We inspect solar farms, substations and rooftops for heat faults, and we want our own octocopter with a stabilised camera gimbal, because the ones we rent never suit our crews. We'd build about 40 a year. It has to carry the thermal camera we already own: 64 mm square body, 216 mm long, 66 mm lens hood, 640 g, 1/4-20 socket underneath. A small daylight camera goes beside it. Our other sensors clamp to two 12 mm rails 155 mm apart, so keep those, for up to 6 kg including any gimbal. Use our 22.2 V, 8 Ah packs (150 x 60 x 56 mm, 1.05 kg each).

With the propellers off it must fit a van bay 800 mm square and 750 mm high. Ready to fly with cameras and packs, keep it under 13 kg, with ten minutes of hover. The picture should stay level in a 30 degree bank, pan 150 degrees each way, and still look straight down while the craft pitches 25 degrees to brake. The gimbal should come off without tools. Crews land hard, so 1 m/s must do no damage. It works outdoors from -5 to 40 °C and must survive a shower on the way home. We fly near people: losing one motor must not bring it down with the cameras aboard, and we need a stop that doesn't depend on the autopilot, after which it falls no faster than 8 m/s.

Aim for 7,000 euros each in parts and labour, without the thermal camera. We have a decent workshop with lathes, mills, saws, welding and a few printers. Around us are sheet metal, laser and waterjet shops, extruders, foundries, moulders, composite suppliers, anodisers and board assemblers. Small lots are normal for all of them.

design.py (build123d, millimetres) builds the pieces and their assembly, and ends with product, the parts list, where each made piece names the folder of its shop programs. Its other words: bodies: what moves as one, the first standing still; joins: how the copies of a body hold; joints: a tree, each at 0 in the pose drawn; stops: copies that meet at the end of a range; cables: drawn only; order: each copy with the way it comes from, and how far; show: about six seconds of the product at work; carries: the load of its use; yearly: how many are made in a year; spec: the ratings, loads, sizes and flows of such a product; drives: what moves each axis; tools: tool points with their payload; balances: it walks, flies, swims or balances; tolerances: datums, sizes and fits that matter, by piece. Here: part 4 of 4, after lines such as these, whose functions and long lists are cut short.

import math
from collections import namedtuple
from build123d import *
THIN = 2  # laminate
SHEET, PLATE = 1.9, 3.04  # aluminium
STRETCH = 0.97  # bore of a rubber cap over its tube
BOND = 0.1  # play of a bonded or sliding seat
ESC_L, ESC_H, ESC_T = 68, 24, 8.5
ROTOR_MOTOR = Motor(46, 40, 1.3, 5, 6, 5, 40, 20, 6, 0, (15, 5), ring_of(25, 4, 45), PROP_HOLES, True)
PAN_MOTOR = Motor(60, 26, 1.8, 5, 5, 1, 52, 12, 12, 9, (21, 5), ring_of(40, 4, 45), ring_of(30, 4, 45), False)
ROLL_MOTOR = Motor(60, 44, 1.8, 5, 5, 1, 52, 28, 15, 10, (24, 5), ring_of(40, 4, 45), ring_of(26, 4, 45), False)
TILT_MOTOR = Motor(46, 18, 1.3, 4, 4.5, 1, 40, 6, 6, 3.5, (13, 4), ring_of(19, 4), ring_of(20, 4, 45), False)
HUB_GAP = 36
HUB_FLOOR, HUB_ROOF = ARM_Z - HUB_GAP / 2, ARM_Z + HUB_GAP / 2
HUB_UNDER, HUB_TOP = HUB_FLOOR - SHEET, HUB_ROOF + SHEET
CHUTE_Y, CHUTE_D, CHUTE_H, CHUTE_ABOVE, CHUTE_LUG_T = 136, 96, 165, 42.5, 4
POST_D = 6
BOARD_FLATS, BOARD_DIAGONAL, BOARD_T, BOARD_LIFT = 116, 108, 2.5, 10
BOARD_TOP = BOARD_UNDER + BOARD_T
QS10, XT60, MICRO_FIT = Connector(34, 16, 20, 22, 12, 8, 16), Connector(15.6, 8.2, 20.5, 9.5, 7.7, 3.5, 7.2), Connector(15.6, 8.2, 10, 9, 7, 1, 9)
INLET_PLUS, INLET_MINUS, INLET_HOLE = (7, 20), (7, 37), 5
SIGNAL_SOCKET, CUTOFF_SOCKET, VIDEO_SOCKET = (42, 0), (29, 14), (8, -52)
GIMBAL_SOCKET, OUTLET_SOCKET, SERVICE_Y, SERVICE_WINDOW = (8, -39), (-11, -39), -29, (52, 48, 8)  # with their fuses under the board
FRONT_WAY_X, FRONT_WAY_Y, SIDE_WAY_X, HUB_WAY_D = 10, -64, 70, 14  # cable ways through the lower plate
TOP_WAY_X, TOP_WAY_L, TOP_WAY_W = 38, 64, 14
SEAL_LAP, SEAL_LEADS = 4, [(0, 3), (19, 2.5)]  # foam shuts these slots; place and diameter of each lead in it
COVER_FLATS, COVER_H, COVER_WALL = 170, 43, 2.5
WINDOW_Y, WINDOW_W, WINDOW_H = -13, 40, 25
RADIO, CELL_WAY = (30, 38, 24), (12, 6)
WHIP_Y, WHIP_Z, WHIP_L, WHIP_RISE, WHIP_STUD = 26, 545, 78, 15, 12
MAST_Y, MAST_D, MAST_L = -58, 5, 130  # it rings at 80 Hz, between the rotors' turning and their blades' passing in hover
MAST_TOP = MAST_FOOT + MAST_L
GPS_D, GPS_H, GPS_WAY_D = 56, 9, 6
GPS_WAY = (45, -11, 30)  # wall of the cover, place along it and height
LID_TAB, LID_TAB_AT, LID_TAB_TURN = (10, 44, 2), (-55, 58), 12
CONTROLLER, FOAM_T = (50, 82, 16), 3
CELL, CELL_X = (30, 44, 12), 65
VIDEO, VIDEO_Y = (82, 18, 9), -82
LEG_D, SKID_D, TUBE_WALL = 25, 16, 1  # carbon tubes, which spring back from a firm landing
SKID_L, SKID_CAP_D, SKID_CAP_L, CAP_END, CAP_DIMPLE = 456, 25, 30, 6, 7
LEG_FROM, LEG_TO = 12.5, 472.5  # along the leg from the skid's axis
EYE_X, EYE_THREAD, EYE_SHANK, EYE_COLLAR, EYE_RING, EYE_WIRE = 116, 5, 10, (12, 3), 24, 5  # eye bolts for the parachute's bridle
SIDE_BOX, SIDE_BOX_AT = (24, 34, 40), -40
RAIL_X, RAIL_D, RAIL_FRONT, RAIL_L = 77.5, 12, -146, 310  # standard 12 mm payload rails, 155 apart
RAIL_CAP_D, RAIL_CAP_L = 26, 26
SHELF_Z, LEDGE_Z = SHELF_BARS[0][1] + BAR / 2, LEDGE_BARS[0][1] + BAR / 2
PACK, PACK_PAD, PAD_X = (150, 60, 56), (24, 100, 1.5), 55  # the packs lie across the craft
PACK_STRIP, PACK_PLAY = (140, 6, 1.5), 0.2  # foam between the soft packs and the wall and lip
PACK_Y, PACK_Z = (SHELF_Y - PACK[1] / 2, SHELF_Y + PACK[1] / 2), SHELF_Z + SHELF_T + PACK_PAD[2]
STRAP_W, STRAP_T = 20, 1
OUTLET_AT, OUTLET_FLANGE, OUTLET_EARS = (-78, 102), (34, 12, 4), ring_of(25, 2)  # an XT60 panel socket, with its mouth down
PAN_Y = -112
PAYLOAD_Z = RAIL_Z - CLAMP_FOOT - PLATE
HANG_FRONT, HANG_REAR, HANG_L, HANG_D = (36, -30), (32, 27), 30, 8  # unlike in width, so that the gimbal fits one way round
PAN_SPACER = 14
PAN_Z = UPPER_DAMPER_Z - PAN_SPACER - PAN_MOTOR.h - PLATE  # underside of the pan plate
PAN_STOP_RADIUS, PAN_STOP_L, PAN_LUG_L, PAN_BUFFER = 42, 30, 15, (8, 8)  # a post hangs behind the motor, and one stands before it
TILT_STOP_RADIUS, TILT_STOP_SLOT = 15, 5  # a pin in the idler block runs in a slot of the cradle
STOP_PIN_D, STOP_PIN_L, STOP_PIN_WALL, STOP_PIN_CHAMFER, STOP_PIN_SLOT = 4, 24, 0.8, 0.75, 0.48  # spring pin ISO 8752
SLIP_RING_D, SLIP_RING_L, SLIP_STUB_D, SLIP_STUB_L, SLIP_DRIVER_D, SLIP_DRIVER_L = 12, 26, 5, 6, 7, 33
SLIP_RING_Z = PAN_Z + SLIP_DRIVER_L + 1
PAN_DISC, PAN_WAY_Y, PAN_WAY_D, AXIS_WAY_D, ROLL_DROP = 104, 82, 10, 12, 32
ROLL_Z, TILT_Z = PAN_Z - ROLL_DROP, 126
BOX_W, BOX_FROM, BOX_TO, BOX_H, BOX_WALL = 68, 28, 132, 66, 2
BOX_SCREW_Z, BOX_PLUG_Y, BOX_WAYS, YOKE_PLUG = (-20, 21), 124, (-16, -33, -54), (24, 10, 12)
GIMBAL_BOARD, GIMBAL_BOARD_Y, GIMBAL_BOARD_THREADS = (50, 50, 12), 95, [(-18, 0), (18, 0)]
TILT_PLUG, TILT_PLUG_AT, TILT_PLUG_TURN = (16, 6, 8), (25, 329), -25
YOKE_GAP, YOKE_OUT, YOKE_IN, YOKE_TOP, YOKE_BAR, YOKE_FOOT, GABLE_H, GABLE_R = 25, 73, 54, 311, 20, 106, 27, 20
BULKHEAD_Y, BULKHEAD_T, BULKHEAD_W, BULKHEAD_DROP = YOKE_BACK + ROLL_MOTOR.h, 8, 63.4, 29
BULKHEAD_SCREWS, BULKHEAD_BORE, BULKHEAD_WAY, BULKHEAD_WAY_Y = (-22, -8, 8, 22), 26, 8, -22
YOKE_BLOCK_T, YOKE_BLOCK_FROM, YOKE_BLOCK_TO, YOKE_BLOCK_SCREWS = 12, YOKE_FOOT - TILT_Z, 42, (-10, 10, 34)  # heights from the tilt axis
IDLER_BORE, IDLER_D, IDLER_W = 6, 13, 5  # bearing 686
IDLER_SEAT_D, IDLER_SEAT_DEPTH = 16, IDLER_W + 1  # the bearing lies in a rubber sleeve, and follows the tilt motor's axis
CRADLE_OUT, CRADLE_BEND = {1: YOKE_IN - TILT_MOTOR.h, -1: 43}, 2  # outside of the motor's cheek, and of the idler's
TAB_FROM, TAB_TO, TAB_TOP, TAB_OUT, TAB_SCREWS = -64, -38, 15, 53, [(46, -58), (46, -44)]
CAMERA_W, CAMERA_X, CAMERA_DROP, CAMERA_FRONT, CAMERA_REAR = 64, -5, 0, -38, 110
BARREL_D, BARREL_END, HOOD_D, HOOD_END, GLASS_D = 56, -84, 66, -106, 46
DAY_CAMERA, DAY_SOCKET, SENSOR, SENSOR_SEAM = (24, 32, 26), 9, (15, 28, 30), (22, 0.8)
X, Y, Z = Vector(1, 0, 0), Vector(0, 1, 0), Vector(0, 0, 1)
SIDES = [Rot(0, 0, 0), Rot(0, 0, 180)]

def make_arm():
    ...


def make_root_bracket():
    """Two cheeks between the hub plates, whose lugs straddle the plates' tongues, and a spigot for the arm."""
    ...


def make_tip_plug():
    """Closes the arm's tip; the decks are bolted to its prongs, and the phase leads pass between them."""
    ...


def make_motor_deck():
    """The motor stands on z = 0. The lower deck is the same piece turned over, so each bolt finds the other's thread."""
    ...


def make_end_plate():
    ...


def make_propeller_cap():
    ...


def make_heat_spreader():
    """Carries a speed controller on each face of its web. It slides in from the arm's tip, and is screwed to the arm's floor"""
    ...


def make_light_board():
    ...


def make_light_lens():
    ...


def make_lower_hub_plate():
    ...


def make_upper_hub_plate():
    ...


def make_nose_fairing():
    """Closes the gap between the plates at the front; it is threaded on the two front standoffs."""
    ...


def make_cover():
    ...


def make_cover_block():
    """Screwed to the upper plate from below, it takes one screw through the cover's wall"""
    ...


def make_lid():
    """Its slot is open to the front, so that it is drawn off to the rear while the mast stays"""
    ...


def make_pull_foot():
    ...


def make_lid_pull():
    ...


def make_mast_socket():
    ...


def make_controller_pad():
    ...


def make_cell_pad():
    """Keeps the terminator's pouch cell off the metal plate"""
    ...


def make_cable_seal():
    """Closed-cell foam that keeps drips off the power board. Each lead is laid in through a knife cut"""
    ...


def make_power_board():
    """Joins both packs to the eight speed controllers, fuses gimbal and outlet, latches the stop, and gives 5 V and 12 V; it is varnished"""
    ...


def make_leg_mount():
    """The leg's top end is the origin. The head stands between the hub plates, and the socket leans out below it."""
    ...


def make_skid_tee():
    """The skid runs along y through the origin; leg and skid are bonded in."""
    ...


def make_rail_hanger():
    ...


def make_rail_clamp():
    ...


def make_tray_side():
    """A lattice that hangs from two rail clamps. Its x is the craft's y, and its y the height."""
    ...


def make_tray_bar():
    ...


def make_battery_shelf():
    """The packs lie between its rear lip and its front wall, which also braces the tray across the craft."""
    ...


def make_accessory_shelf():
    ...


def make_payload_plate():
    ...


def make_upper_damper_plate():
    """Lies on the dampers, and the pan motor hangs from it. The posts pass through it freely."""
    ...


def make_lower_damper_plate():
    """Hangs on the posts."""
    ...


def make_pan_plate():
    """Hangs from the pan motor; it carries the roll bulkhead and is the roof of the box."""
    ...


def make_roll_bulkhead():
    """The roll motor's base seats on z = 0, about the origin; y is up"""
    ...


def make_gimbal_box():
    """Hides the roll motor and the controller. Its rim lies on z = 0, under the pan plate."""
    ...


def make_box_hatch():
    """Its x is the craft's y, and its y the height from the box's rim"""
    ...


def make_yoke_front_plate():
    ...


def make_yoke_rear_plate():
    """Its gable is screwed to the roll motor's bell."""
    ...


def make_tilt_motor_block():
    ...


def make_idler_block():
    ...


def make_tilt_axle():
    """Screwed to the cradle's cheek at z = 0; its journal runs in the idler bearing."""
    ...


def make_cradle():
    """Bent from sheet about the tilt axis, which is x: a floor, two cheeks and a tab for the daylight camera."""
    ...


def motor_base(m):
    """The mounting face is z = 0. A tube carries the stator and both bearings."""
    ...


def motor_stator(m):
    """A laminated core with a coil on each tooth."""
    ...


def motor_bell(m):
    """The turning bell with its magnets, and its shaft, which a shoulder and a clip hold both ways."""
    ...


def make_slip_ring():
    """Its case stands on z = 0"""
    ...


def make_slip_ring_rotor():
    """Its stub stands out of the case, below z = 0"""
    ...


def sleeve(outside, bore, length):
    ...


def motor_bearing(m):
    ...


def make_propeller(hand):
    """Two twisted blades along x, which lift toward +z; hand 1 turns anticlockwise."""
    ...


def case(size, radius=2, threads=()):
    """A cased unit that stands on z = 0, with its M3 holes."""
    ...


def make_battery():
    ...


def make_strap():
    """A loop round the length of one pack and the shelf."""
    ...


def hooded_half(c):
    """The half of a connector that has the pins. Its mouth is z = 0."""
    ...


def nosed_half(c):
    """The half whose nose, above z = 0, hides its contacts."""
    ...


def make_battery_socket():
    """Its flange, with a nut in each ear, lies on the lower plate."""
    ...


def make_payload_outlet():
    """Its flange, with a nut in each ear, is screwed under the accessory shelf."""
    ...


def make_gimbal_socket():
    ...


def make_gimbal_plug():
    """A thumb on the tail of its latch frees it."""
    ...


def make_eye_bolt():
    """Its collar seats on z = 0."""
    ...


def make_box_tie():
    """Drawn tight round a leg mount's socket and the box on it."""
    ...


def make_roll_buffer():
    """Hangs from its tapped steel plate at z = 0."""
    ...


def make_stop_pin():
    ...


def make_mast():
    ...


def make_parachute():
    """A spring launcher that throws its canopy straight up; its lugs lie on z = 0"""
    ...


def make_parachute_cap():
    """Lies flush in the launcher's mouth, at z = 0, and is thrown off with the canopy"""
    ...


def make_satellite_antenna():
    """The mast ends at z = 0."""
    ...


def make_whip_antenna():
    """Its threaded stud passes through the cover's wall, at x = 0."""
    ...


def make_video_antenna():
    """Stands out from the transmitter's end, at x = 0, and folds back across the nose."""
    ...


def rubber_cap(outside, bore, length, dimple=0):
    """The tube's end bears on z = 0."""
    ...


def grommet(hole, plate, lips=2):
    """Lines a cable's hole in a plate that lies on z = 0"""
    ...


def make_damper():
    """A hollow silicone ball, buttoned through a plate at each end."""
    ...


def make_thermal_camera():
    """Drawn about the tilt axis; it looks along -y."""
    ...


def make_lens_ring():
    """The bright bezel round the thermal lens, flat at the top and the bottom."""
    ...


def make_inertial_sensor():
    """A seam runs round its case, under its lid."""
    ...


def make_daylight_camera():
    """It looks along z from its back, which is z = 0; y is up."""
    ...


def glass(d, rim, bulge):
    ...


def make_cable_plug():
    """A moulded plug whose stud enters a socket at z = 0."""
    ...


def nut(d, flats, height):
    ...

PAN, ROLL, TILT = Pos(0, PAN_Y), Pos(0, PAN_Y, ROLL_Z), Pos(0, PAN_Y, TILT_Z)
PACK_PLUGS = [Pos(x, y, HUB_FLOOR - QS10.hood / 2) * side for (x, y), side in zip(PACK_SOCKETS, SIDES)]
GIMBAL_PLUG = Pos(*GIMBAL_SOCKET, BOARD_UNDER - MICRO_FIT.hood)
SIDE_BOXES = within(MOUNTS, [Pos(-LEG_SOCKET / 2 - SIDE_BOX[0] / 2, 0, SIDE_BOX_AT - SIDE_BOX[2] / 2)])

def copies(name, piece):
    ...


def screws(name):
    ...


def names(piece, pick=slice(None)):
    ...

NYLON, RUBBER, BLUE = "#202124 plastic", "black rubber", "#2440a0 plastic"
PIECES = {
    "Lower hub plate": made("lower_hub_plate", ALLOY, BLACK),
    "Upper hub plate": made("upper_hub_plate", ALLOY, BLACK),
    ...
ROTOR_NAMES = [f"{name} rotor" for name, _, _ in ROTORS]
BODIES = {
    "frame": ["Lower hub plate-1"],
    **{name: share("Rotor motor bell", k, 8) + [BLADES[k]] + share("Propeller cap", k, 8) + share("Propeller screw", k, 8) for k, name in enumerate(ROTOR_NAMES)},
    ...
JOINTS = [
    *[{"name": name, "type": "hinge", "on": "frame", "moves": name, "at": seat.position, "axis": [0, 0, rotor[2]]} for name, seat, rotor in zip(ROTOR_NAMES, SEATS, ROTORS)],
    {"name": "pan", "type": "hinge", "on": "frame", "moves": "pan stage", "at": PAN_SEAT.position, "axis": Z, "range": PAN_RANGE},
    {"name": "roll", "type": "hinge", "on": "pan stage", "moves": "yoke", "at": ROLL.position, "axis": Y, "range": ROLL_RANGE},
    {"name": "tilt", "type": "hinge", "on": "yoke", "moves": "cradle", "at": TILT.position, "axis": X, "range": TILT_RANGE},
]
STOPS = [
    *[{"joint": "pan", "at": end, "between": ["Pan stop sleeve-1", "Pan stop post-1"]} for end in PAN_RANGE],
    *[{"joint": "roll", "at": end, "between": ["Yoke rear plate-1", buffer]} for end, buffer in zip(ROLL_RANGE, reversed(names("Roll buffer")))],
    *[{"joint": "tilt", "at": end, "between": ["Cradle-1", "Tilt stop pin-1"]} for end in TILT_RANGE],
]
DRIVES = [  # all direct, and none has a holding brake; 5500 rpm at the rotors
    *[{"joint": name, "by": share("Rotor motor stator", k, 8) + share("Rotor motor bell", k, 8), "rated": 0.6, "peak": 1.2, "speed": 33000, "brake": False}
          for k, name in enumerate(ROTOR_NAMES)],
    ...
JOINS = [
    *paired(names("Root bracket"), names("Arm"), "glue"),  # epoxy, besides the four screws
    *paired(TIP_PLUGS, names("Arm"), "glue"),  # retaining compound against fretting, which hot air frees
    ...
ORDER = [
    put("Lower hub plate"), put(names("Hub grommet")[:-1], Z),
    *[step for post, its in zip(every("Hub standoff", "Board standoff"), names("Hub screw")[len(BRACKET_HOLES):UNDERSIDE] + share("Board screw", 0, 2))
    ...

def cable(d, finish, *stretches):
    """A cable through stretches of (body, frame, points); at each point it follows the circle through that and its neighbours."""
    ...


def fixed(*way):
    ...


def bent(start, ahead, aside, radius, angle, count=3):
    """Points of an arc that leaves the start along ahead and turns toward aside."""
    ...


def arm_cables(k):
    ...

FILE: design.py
def battery_cables(k):
    """From a pack up to its plug, and from the socket over to the board. The outer pin is plus."""
    side, radius, leads = 2 * k - 1, BEND * AWG8, []
    for finish, pole, pad in ((RED_WIRE, 1, INLET_PLUS), (RUBBER, -1, INLET_MINUS)):
        pin = PACK_PLUGS[k].position + X * side * pole * QS10.pitch / 2
        low, high = Vector(side * (PACK[0] / 2 - 12 + pole * 5), PACK_Y[1 - k] - STRAP_W - 4, PACK_Z + PACK[2]), pin - Z * QS10.body
        across = Vector(high.X - low.X, high.Y - low.Y)
        angle = 2 * math.atan(across.length / (high.Z - low.Z))
        half = [bent(end, way * Z, way * across.normalized(), (high.Z - low.Z) / 2 / math.sin(angle), math.degrees(angle)) for end, way in ((low, 1), (high, -1))]
        leads.append(cable(AWG8, finish, fixed(*half[0], *half[1][-2::-1])))
        start, end = pin + Z * QS10.hood, Vector(side * pad[0], pad[1], BOARD_TOP)
        across = Vector(end.X - start.X, end.Y - start.Y).normalized()
        leads.append(cable(AWG8, finish, fixed(start, *bent(start + Z * BOARD_T, Z, across, radius, 84, 5), *bent(end, Z, -across, radius, 84, 5)[::-1])))
    return leads


AWG14, AWG8, BEND = 3.5, 6.3, 3  # silicone wire over its insulation, and the tightest bend in diameters
RED_WIRE, DARK_RED_WIRE, BLUE_WIRE, GREY_WIRE = "red rubber", "#8a2530 rubber", "#27509c rubber", "#9a9cb0 rubber"
on_pan = lambda *way: ("pan stage", PAN, way)
on_yoke = lambda *way: ("yoke", PAN, way)
on_cradle = lambda *way: ("cradle", TILT, way)
CELL_LEAD = [(CELL_X + CELL[0] / 2 - 1, CELL_WAY[0], HUB_TOP + CELL_WAY[1]), (92, CELL_WAY[0], 525), (120, 13, 531), (148, 14, 531), (174, 16, 520), (164, 21, 503),
    (142, 30, 466), (130, 33, 440), (120, SIDE_BOX[1] / 2 + 0.5, 428)]
BOARD_FACE = BOX_WALL - BOX_W / 2 + GIMBAL_BOARD[2]
DAY_PLUG = (TAB_OUT - DAY_CAMERA[0] / 2, TAB_TO + DAY_SOCKET, TAB_TOP + DAY_CAMERA[1] / 2)

BRIDLE = [(CHUTE_D / 2 * 0.8, CHUTE_Y - CHUTE_D / 2 * 0.6, HUB_TOP + CHUTE_ABOVE - 2), (48, 101, 553), (66, 94, 539), (89, 79, 530), (104, 55, 539), (110, 27, 551.5), (114, 16, 546), (EYE_X, 8, 539.5),
    (EYE_X, 0, HUB_TOP + EYE_RING - EYE_WIRE)]
through_seal = lambda y: [(-TOP_WAY_X, y, HUB_ROOF - 3), (-TOP_WAY_X, y, HUB_TOP), *bent(Vector(-TOP_WAY_X, y, HUB_TOP + FOAM_T), Z, X, 10, 90),
    (-CONTROLLER[0] / 2, y, HUB_TOP + FOAM_T + 10)]
out_of_box = lambda z: [*bent(Vector(BOARD_FACE, BOX_PLUG_Y - 26, z), X, Y, 13, 180, 6), (-BOX_W / 2, BOX_PLUG_Y, z)]

# Rails of supply
#   22.2 V: two 8 Ah 25C packs, each on an 8 AWG pair through its 180 A plug, to the planes of the power board
#     55 A in hover, 95 A at 15 kg, and 332 A with all eight rotors at their peak of 41.5 A
#   22.2 V, a 10 A blade fuse each, changed from below through the lower plate's window:
#     gimbal, 9 A at its motors' peak, on two pins a pole of a latched plug and seven rings a pole of the slip ring; and the payload outlet
#   12 V 2 A, converter on the power board: signal lights, video transmitter, cameras, and the terminator's second supply
#   5 V 2 A, converter on the power board: flight controller, which feeds the control receiver, telemetry radio and satellite antenna
#   7.4 V: the terminator's own cell, on the red lead round the left wing, which is plugged in before the packs and pulled after them
# Drives and sensors
#   eight rotor motors: a 50 A speed controller each, in the arm; 14 AWG pair on an XT60 plug, and three 14 AWG phases
#     its signal comes from the power board, and it reports its current on the telemetry wire beside it
#   pan, roll and tilt motors with their encoders: gimbal controller, one sleeve each; inertial sensor: the grey lead down the yoke
#   cameras: video to the gimbal controller's switch, and across the power board to the transmitter; the gimbal's commands come back the same way
# Stop circuit
#   the motor signals pass a buffer on the power board only while the terminator holds the run loop high, on two cores of a latched plug;
#     it closes the loop only with a charged cell and a whole release lead; in flight it keeps the loop closed, and reports a fault of either on its status lead
#   a stop, an open lead or a dead terminator sets a latch on the board, which only pulling the packs clears; each motor signal is then held low
#   the latch reports to the flight controller, which does not arm on a stop, and on a line of its own to the terminator
#   the speed controllers keep their 22.2 V, and brake the rotors to rest in 0.3 s; 0.6 s after the latch's report the terminator fires the parachute
#   a board without power reads as a stop, so the release is live only from take-off to landing, which the terminator senses by itself;
#     on the ground a stop still cuts the rotors, and the packs are plugged and pulled with the release safe
# The power board is varnished; the packs' solder joints are covered with silicone and its plugs are greased
# Leads are drawn to their pins, without their small plugs, the motors' bullets and the cable ties; a sleeve of several cores is one cable
CABLES = [
    *[lead for k in range(4) for lead in arm_cables(k)],
    *battery_cables(0), *battery_cables(1),
    *[cable(SEAL_LEADS[0][1], finish, ("frame", side, [(-SIGNAL_SOCKET[0], 0, BOARD_TOP), (-41, 0, 501), *through_seal(SEAL_LEADS[0][0])]))
          for finish, side in zip((RED_WIRE, GREY_WIRE), SIDES)],  # 5 V, telemetry, voltage and gimbal commands; motor signals and the stop's state
    cable(2, RUBBER, fixed((RADIO[0] - COVER_FLATS / 2 - 1, -18, 532), (-CONTROLLER[0] / 2, -18, 532))),  # telemetry
    cable(2, RUBBER, fixed((-62, WINDOW_Y + RADIO[1] / 2, 536), (-60, 17, 540), (-64, 25, 544), (WHIP_STUD - COVER_FLATS / 2, WHIP_Y, WHIP_Z))),  # its antenna
    cable(2.5, RUBBER, fixed((-21, MAST_Y, MAST_TOP - 3), (-9, MAST_Y + 4, 643), (10, -42, 625), (46, 2, 600)),
          ("frame", Rot(0, 0, GPS_WAY[0]), [(r, GPS_WAY[1], HUB_TOP + GPS_WAY[2] + z) for r, z in ((78, 28), (98, 24), (108, 14), (103, 3), (93, 0), (85, 0), (77, 0))]),
          fixed((48, 36, 542), (36, 31, 532), (CONTROLLER[0] / 2, 30, 530))),  # satellite antenna, with room for the lid to slide back
    *[cable(SEAL_LEADS[1][1], RUBBER, ("frame", box, [(0, -2, SIDE_BOX[2])]), ("frame", side, [(-108, 2, 455), (-100, 2, 464), (-82, 2, 466), (-SIDE_WAY_X - 2, 2, 471),
          (-SIDE_WAY_X, 2, 482), (-64, 9, 500), (-46, 18, 505), *through_seal(SEAL_LEADS[1][0])])) for box, side in zip(SIDE_BOXES[::-1], SIDES)],  # control receiver; terminator's status
    cable(3, RUBBER, ("frame", SIDE_BOXES[0], [(0, 2, SIDE_BOX[2])]), fixed((108, 2, 454), (99, 2, 464), (83, 2, 466), (SIDE_WAY_X + 2, 2, 472),
          (SIDE_WAY_X, 2, 482), (66, 6, 498), (54, 11, 509), (39, 14, 510), (30.5, 14, 501), (*CUTOFF_SOCKET, BOARD_TOP))),  # run loop
    cable(2, RUBBER, ("frame", SIDE_BOXES[0], [(0, 10, SIDE_BOX[2])]), fixed((109, 13, 454), (105, 22, 465), (92, 52, 468), (66, 96, 466),
          (CHUTE_D / 2 * 0.8, CHUTE_Y - CHUTE_D / 2 * 0.6, 464))),  # parachute release
    *[cable(2, finish, ("frame", Pos(aside, aside), CELL_LEAD)) for finish, aside in ((RED_WIRE, -1), (RUBBER, 1))],  # terminator cell
    cable(2, RED_WIRE, fixed((*VIDEO_SOCKET, BOARD_TOP), *bent(Vector(*VIDEO_SOCKET, 499), Z, -Y, 6.5, 180, 4), (FRONT_WAY_X, FRONT_WAY_Y, 488),
          (FRONT_WAY_X, FRONT_WAY_Y, 480), (FRONT_WAY_X, -66.5, 474.5), (FRONT_WAY_X, VIDEO_Y + VIDEO[1] / 2, 472))),  # video transmitter
    cable(4, RUBBER, fixed((*OUTLET_SOCKET, HUB_FLOOR), (-12, -38, 468), (-20, -25, 455), (-40, 5, 444), (-56, 36, 427), (-76, 52, 412), (-98, 64, 392), (-104, 88, 318),
          (-98, 97, 294), (-85, 101, 283), (*OUTLET_AT, LEDGE_Z + 10), (*OUTLET_AT, LEDGE_Z + THIN))),  # payload outlet
    cable(5, RUBBER, fixed(*bent(GIMBAL_PLUG.position - Z * MICRO_FIT.body, -Z, -Y, 18, 85), (3, -78, 452), *bent(Vector(0, PAN_Y, PAYLOAD_Z), Z, Y, 18, 75)[::-1],
          (0, PAN_Y, SLIP_RING_Z + SLIP_RING_L))),  # gimbal supply, commands and video, as far as the slip ring
    cable(4, RUBBER, on_pan((0, 0, SLIP_RING_Z - SLIP_STUB_L), (0, 0, PAN_Z + 12), (0, 0, PAN_Z), *bent(Vector(-1, 0, ROLL_Z + 17), -Z, Y, 17, 90), (-1.5, 30, ROLL_Z),
          (-1.5, BULKHEAD_Y + 2, ROLL_Z), (-5, 82, ROLL_Z), (BOARD_FACE, 98, ROLL_Z))),  # and from its rotor to the controller
    cable(3, RUBBER, on_pan((0, PAN_MOTOR.d / 2 - 1, PAN_Z + 5.5), (0, 46, PAN_Z + 6), (0, PAN_WAY_Y - 12, PAN_Z + 12), (0, PAN_WAY_Y, PAN_Z + 2),
          (-5, PAN_WAY_Y + 4, PAN_Z - 11), (BOARD_FACE, PAN_WAY_Y + 6, PAN_Z - 16))),  # pan motor
    cable(3, RUBBER, on_pan((0, BULKHEAD_Y, ROLL_Z - 22), (0, 72, ROLL_Z - 22), (-6, 84, ROLL_Z - 21), (BOARD_FACE, 88, ROLL_Z - 20))),  # roll motor
    cable(2.5, DARK_RED_WIRE, on_pan((BOARD_FACE, 104, ROLL_Z + 8), (-2, 88, ROLL_Z + 5), (2.5, BULKHEAD_Y + 6, ROLL_Z), (2.5, 40, ROLL_Z)),
          on_yoke((2.5, 20, ROLL_Z), *bent(Vector(2.5, 6.5, ROLL_Z), -Y, X.rotate(Axis.Y, 17), 8.2, 180, 4))),  # tilt motor, as far as its plug
    cable(2.5, DARK_RED_WIRE, on_yoke((32.3, 8.5, 325.6), (44, 4, 319), (58, -3, 313), (68, -4, 303), (71.5, 0, 280), (71.5, 0, 228), (69, 0, 194), (62, 0, 178),
          (YOKE_IN - 1, 0, 171), (YOKE_IN - 2.5, 0, 160), (YOKE_IN - 2, 0, TILT_Z + TILT_MOTOR.d / 2 - 1))),  # and on to the motor
    # The loops outside the box keep 8 mm or more inside the tray all through the pan
    cable(4, BLUE_WIRE, on_pan(*out_of_box(PAN_Z + BOX_WAYS[0]), (-60, 120, 354), (-95, 104, 354), (-125, 77, 347), (-142, 58, 328), (-154, 54, 295), (-160, 64, 250)),
          on_cradle((-132, 112, 31), (-106, 127, -36), (-79, 138, -60), (-54, 148, -36), (-38, 144, -4), (CAMERA_X - 20, CAMERA_REAR, 10))),  # thermal camera's video and control
    cable(3, RUBBER, on_pan(*out_of_box(PAN_Z + BOX_WAYS[1] - 6)[:5], (-19, BOX_PLUG_Y, PAN_Z + BOX_WAYS[1] - 2),
          (BOX_WALL + 3 - BOX_W / 2, BOX_PLUG_Y, PAN_Z + BOX_WAYS[1]))),  # controller to the box's socket
    cable(4, BLUE_WIRE, on_pan((-BOX_W / 2 - 30, BOX_PLUG_Y, PAN_Z + BOX_WAYS[1] + 1.5), (-92, 116, 333), (-121, 90, 320), (-120, 76, 290), (-102, 32, 273)),
          on_yoke((-82, -18, 285), (-54, -32, 300), (-36, -22, 313), (-34, YOKE_GAP / 2 - YOKE_PLUG[2], YOKE_TOP + 3))),  # daylight camera, as far as the yoke
    cable(2, RUBBER, on_yoke((-26, 6, YOKE_TOP + 3), (-8, 6, 309), (30, 6, 307), (54, 6, 308), (67, 6, 302), (71, 6, 280), (71.5, 6, 228), (69, 6, 196),
          (62, 6, 177), (53, 8, 170), (51, 17, 161), (51, 28, 148), (54, 35, 134), (50, 35, 123)),
          on_cradle((41, 33, -2), (39, 28, 9), (40, 19, 20), (40, 0, 27), (39, -18, 23), DAY_PLUG)),  # and on, with a rolling loop behind the tilt motor
    cable(3, "#3c4a80 rubber", on_pan((-BOX_W / 2 - 30, BOX_PLUG_Y, PAN_Z + BOX_WAYS[1] - 2), (-90, 114, 329), (-114, 95, 314), (-111, 80, 296), (-94, 52, 304)),
          on_yoke((-80, 10, 298), (-77, 0, 270), (-77, 0, 241))),  # inertial sensor, as far as the yoke
    cable(3, GREY_WIRE, on_yoke((-77, 0, 241), (-76, -2, 190), (-75, -6, 143), (-76, -9, 112)),
          on_cradle((-75, -19, -29), (-68, -31, -29), (-CRADLE_OUT[-1] - SENSOR[0], -38, -24))),  # and on to the cradle
    cable(2, RUBBER, on_pan(*out_of_box(PAN_Z + BOX_WAYS[2]), (-58, 121, 311), (-66, 92, 288), (-93, 62, 272)),
          on_yoke((-87, 32, 238), (-72, 22, 226), (-60, 30, 190), (-48, 38, 156)), on_cradle((-46, 41, 9), (CAMERA_X - CAMERA_W / 2, 40, 6))),  # thermal camera's 12 V
    *[cable(2, "black fabric", fixed(*[(side * x, y, z) for x, y, z in BRIDLE])) for side in (-1, 1)],  # parachute's bridle of 4 kN cord, spliced to each eye bolt
]


def rotors_at(turns):
    return {name: 360 * turns for name in ROTOR_NAMES}


if __name__ == "__main__":
    assembly = Compound(children=[
        *copies("Lower hub plate", make_lower_hub_plate()),  # Lower hub plate
        *copies("Upper hub plate", make_upper_hub_plate()),  # Upper hub plate
        *copies("Hub standoff", sleeve(POST_D, 3, HUB_GAP)),  # Hub standoff
        *copies("Nose fairing", make_nose_fairing()),  # Nose fairing
        *copies("Root bracket", make_root_bracket()),  # Root bracket
        *copies("Arm", make_arm()),  # Arm
        *copies("Front tip plug", make_tip_plug()),  # Front tip plug
        *copies("Rear tip plug", make_tip_plug()),  # Rear tip plug
        *copies("Front motor deck", make_motor_deck()),  # Front motor deck
        *copies("Rear motor deck", make_motor_deck()),  # Rear motor deck
        *copies("Front end plate", make_end_plate()),  # Front end plate
        *copies("Rear end plate", make_end_plate()),  # Rear end plate
        *copies("Heat spreader", make_heat_spreader()),  # Heat spreader
        *copies("Speed controller", case((ESC_L, ESC_H, ESC_T))),  # Speed controller
        *copies("Controller socket", nosed_half(XT60)),  # Controller socket
        *copies("Controller plug", hooded_half(XT60)),  # Controller plug
        *copies("Light board", make_light_board()),  # Light board
        *copies("Green light lens", make_light_lens()),  # Green light lens
        *copies("Red light lens", make_light_lens()),  # Red light lens
        *copies("White light lens", make_light_lens()),  # White light lens
        *copies("Rotor motor base", motor_base(ROTOR_MOTOR)),  # Rotor motor base
        *copies("Rotor motor stator", motor_stator(ROTOR_MOTOR)),  # Rotor motor stator
        *copies("Rotor motor bearing", motor_bearing(ROTOR_MOTOR)),  # Rotor motor bearing
        *copies("Rotor motor bell", motor_bell(ROTOR_MOTOR)),  # Rotor motor bell
        *copies("Propeller CCW", make_propeller(1)),  # Propeller CCW
        *copies("Propeller CW", make_propeller(-1)),  # Propeller CW
        *copies("Propeller cap", make_propeller_cap()),  # Propeller cap
        *copies("Board standoff", sleeve(POST_D, 3, BOARD_LIFT)),  # Board standoff
        *copies("Power board", make_power_board()),  # Power board
        *copies("Battery socket", make_battery_socket()),  # Battery socket
        *copies("Battery plug", nosed_half(QS10)),  # Battery plug
        *copies("Gimbal socket", make_gimbal_socket()),  # Gimbal socket
        *copies("Gimbal plug", make_gimbal_plug()),  # Gimbal plug
        *copies("Cover block", make_cover_block()),  # Cover block
        *copies("Cover", make_cover()),  # Cover
        *copies("Lid", make_lid()),  # Lid
        *copies("Lid tab", case(LID_TAB, 1)),  # Lid tab
        *copies("Pull foot", make_pull_foot()),  # Pull foot
        *copies("Lid pull", make_lid_pull()),  # Lid pull
        *copies("Mast socket", make_mast_socket()),  # Mast socket
        *copies("Mast", make_mast()),  # Mast
        *copies("Satellite antenna", make_satellite_antenna()),  # Satellite antenna
        *copies("Controller pad", make_controller_pad()),  # Controller pad
        *copies("Flight controller", case(CONTROLLER, 6)),  # Flight controller
        *copies("Telemetry radio", case(RADIO)),  # Telemetry radio
        *copies("Whip antenna", make_whip_antenna()),  # Whip antenna
        *copies("Antenna washer", sleeve(12, 6.4, 1.6)),  # Antenna washer
        *copies("Antenna nut", nut(6, 10, 3)),  # Antenna nut
        *copies("Hub grommet", grommet(HUB_WAY_D, SHEET)),  # Hub grommet
        *copies("Cable seal", make_cable_seal()),  # Cable seal
        *copies("Cover grommet", grommet(GPS_WAY_D, COVER_WALL)),  # Cover grommet
        *copies("Pan plate grommet", grommet(PAN_WAY_D, PLATE)),  # Pan plate grommet
        *copies("Bulkhead grommet", grommet(BULKHEAD_WAY, BULKHEAD_T, 1)),  # Bulkhead grommet
        *copies("Axis bush", grommet(AXIS_WAY_D, PLATE, 1)),  # Axis bush
        *copies("Cell pad", make_cell_pad()),  # Cell pad
        *copies("Terminator cell", case(CELL)),  # Terminator cell
        *copies("Flight terminator", case(SIDE_BOX)),  # Flight terminator
        *copies("Control receiver", case(SIDE_BOX)),  # Control receiver
        *copies("Box tie", make_box_tie()),  # Box tie
        *copies("Video transmitter", case(VIDEO)),  # Video transmitter
        *copies("Video antenna", make_video_antenna()),  # Video antenna
        *copies("Parachute", make_parachute()),  # Parachute
        *copies("Parachute cap", make_parachute_cap()),  # Parachute cap
        *copies("Eye bolt, thread lock", make_eye_bolt()),  # Eye bolt, thread lock
        *copies("Leg mount", make_leg_mount()),  # Leg mount
        *copies("Leg", sleeve(LEG_D, LEG_D - 2 * TUBE_WALL, LEG_TO - LEG_FROM)),  # Leg
        *copies("Skid tee", make_skid_tee()),  # Skid tee
        *copies("Skid", sleeve(SKID_D, SKID_D - 2 * TUBE_WALL, SKID_L)),  # Skid
        *copies("Skid cap", rubber_cap(SKID_CAP_D, SKID_D, SKID_CAP_L)),  # Skid cap
        *copies("Rail", sleeve(RAIL_D, RAIL_D - 3, RAIL_L)),  # Rail
        *copies("Rail cap", rubber_cap(RAIL_CAP_D, RAIL_D, RAIL_CAP_L, CAP_DIMPLE)),  # Rail cap
        *copies("Rail hanger", make_rail_hanger()),  # Rail hanger
        *copies("Rail clamp", make_rail_clamp()),  # Rail clamp
        *copies("Tray side", make_tray_side()),  # Tray side
        *copies("Tray bar", make_tray_bar()),  # Tray bar
        *copies("Battery shelf", make_battery_shelf()),  # Battery shelf
        *copies("Accessory shelf", make_accessory_shelf()),  # Accessory shelf
        *copies("Payload outlet", make_payload_outlet()),  # Payload outlet
        *copies("Battery pad", case(PACK_PAD)),  # Battery pad
        *copies("Shelf strip", case(PACK_STRIP, 1)),  # Shelf strip
        *copies("Battery", make_battery()),  # Battery
        *copies("Battery strap", make_strap()),  # Battery strap
        *copies("Payload plate", make_payload_plate()),  # Payload plate
        *copies("Gimbal standoff", sleeve(HANG_D, 4, HANG_L)),  # Gimbal standoff
        *copies("Upper damper plate", make_upper_damper_plate()),  # Upper damper plate
        *copies("Damper", make_damper()),  # Damper
        *copies("Lower damper plate", make_lower_damper_plate()),  # Lower damper plate
        *copies("Pan spacer", sleeve(POST_D, 3.2, PAN_SPACER)),  # Pan spacer
        *copies("Pan stop post", sleeve(POST_D, 3, PAN_STOP_L)),  # Pan stop post
        *copies("Pan stop lug", sleeve(POST_D, 3, PAN_LUG_L)),  # Pan stop lug
        *copies("Pan stop sleeve", sleeve(PAN_BUFFER[0], STRETCH * POST_D, PAN_BUFFER[1])),  # Pan stop sleeve
        *copies("Pan motor base", motor_base(PAN_MOTOR)),  # Pan motor base
        *copies("Pan motor stator", motor_stator(PAN_MOTOR)),  # Pan motor stator
        *copies("Pan motor bearing", motor_bearing(PAN_MOTOR)),  # Pan motor bearing
        *copies("Pan motor bell", motor_bell(PAN_MOTOR)),  # Pan motor bell
        *copies("Slip ring", make_slip_ring()),  # Slip ring
        *copies("Slip ring rotor", make_slip_ring_rotor()),  # Slip ring rotor
        *copies("Slip ring driver", sleeve(SLIP_DRIVER_D, STRETCH * SLIP_STUB_D, SLIP_DRIVER_L)),  # Slip ring driver
        *copies("Roll motor base", motor_base(ROLL_MOTOR)),  # Roll motor base
        *copies("Roll motor stator", motor_stator(ROLL_MOTOR)),  # Roll motor stator
        *copies("Roll motor bearing", motor_bearing(ROLL_MOTOR)),  # Roll motor bearing
        *copies("Roll motor bell", motor_bell(ROLL_MOTOR)),  # Roll motor bell
        *copies("Roll buffer", make_roll_buffer()),  # Roll buffer
        *copies("Pan plate", make_pan_plate()),  # Pan plate
        *copies("Roll bulkhead", make_roll_bulkhead()),  # Roll bulkhead
        *copies("Gimbal box", make_gimbal_box()),  # Gimbal box
        *copies("Box hatch", make_box_hatch()),  # Box hatch
        *copies("Gimbal controller", case(GIMBAL_BOARD, 3, GIMBAL_BOARD_THREADS)),  # Gimbal controller
        *copies("Box plug", make_cable_plug()),  # Box plug
        *copies("Yoke rear plate", make_yoke_rear_plate()),  # Yoke rear plate
        *copies("Yoke front plate", make_yoke_front_plate()),  # Yoke front plate
        *copies("Yoke spacer", sleeve(POST_D, 3, YOKE_GAP)),  # Yoke spacer
        *copies("Yoke plug", case(YOKE_PLUG)),  # Yoke plug
        *copies("Tilt plug", case(TILT_PLUG, 1)),  # Tilt plug
        *copies("Tilt motor block", make_tilt_motor_block()),  # Tilt motor block
        *copies("Idler block", make_idler_block()),  # Idler block
        *copies("Idler sleeve", sleeve(IDLER_SEAT_D + 2 * BOND, STRETCH * IDLER_D, IDLER_SEAT_DEPTH)),  # Idler sleeve
        *copies("Tilt stop pin", make_stop_pin()),  # Tilt stop pin
        *copies("Idler bearing outer ring", sleeve(IDLER_D, 8.3, IDLER_W)),  # Idler bearing outer ring
        *copies("Idler bearing inner ring", sleeve(8.2, IDLER_BORE, IDLER_W)),  # Idler bearing inner ring
        *copies("Tilt motor base", motor_base(TILT_MOTOR)),  # Tilt motor base
        *copies("Tilt motor stator", motor_stator(TILT_MOTOR)),  # Tilt motor stator
        *copies("Tilt motor bearing", motor_bearing(TILT_MOTOR)),  # Tilt motor bearing
        *copies("Tilt motor bell", motor_bell(TILT_MOTOR)),  # Tilt motor bell
        *copies("Tilt axle", make_tilt_axle()),  # Tilt axle
        *copies("Cradle", make_cradle()),  # Cradle
        *copies("Thermal camera", make_thermal_camera()),  # Thermal camera
        *copies("Thermal lens", glass(GLASS_D, 3, 5)),  # Thermal lens
        *copies("Lens ring", make_lens_ring()),  # Lens ring
        *copies("Daylight camera", make_daylight_camera()),  # Daylight camera
        *copies("Daylight lens", glass(20, 2, 1.5)),  # Daylight lens
        *copies("Inertial sensor", make_inertial_sensor()),  # Inertial sensor
        *screws("Arm screw"),  # Arm screw, thread lock
        *screws("Spreader screw"),  # Spreader screw, thread lock
        *screws("Motor screw"),  # Motor screw, thread lock
        *screws("Deck bolt"),  # Deck bolt, thread lock
        *screws("End plate screw"),  # End plate screw, thread lock
        *screws("Propeller screw"),  # Propeller screw, thread lock
        *screws("Hub screw"),  # Hub screw, thread lock
        *screws("Parachute screw"),  # Parachute screw, thread lock
        *screws("Leg mount screw"),  # Leg mount screw, thread lock
        *screws("Leg pinch screw"),  # Leg pinch screw, thread lock
        *screws("Socket screw"),  # Socket screw, thread lock
        *screws("Board screw"),  # Board screw, thread lock
        *screws("Block screw"),  # Block screw, thread lock
        *screws("Cover screw"),  # Cover screw, thread lock
        *screws("Lid screw"),  # Lid screw
        *screws("Hanger screw"),  # Hanger screw, thread lock
        *screws("Pinch screw"),  # Pinch screw, thread lock
        *screws("Tray screw"),  # Tray screw, thread lock
        *screws("Shelf screw"),  # Shelf screw, thread lock
        *screws("Outlet screw"),  # Outlet screw, thread lock
        *screws("Payload screw"),  # Payload screw, thread lock
        *screws("Thumb screw"),  # Thumb screw
        *screws("Standoff screw"),  # Standoff screw, thread lock
        *screws("Pan bell screw"),  # Pan bell screw, thread lock
        *screws("Pan stop screw"),  # Pan stop screw, thread lock
        *screws("Buffer screw"),  # Buffer screw, thread lock
        *screws("Pan plate screw"),  # Pan plate screw, thread lock
        *screws("Roll base screw"),  # Roll base screw, thread lock
        *screws("Box screw"),  # Box screw, thread lock
        *screws("Box roof screw"),  # Box roof screw
        *screws("Hatch screw"),  # Hatch screw, thread lock
        *screws("Hatch end screw"),  # Hatch end screw
        *screws("Roll bell screw"),  # Roll bell screw, thread lock
        *screws("Yoke screw"),  # Yoke screw, thread lock
        *screws("Tilt base screw"),  # Tilt base screw, thread lock
        *screws("Cradle screw"),  # Cradle screw, thread lock
        *screws("Camera screw"),  # Camera screw, thread lock
    ])

product = {
    "name": "Coaxial octocopter drone with camera gimbal",
    "yearly": 40,
    "pieces": PIECES,
    "bodies": BODIES,
    "joints": JOINTS,
    "stops": STOPS,
    "joins": JOINS,
    "drives": DRIVES,
    "tools": [{"on": "Payload plate-1", "at": [0, PAN_Y, PAYLOAD_Z], "payload_kg": 6}],  # 6 kg is all that the rails take, gimbal and cameras included
    "carries": [{"on": names("Rail"), "newtons": 60}],
    "balances": True,  # it flies
    "cables": CABLES,
    "order": ORDER,
    "show": [
        {"move": rotors_at(2), "seconds": 1, "steady": True},
        {"move": {**rotors_at(6), "tilt": 90}, "seconds": 1.3, "steady": True},
        {"move": {**rotors_at(10), "tilt": 35, "pan": 70, "roll": 18}, "seconds": 1.3, "steady": True},
        {"move": {**rotors_at(15), "tilt": 35, "pan": -70, "roll": -18}, "seconds": 1.6, "steady": True},
        {"move": {**rotors_at(18), "tilt": 0, "pan": 0, "roll": 0}, "seconds": 1, "steady": True},
    ],
    "tolerances": {"Idler block": {"general": "ISO 2768-mK", "datums": [[0, 20, 0]], "features": [{"at": [0, -TILT_STOP_RADIUS, -YOKE_BLOCK_T / 2], "d": STOP_PIN_D, "size": "H12"}]}},
    "spec": {"grams": 10300, "volts": 22.2, "watts": 1200, "use": "outdoor", "celsius": [-5, 40]},
}
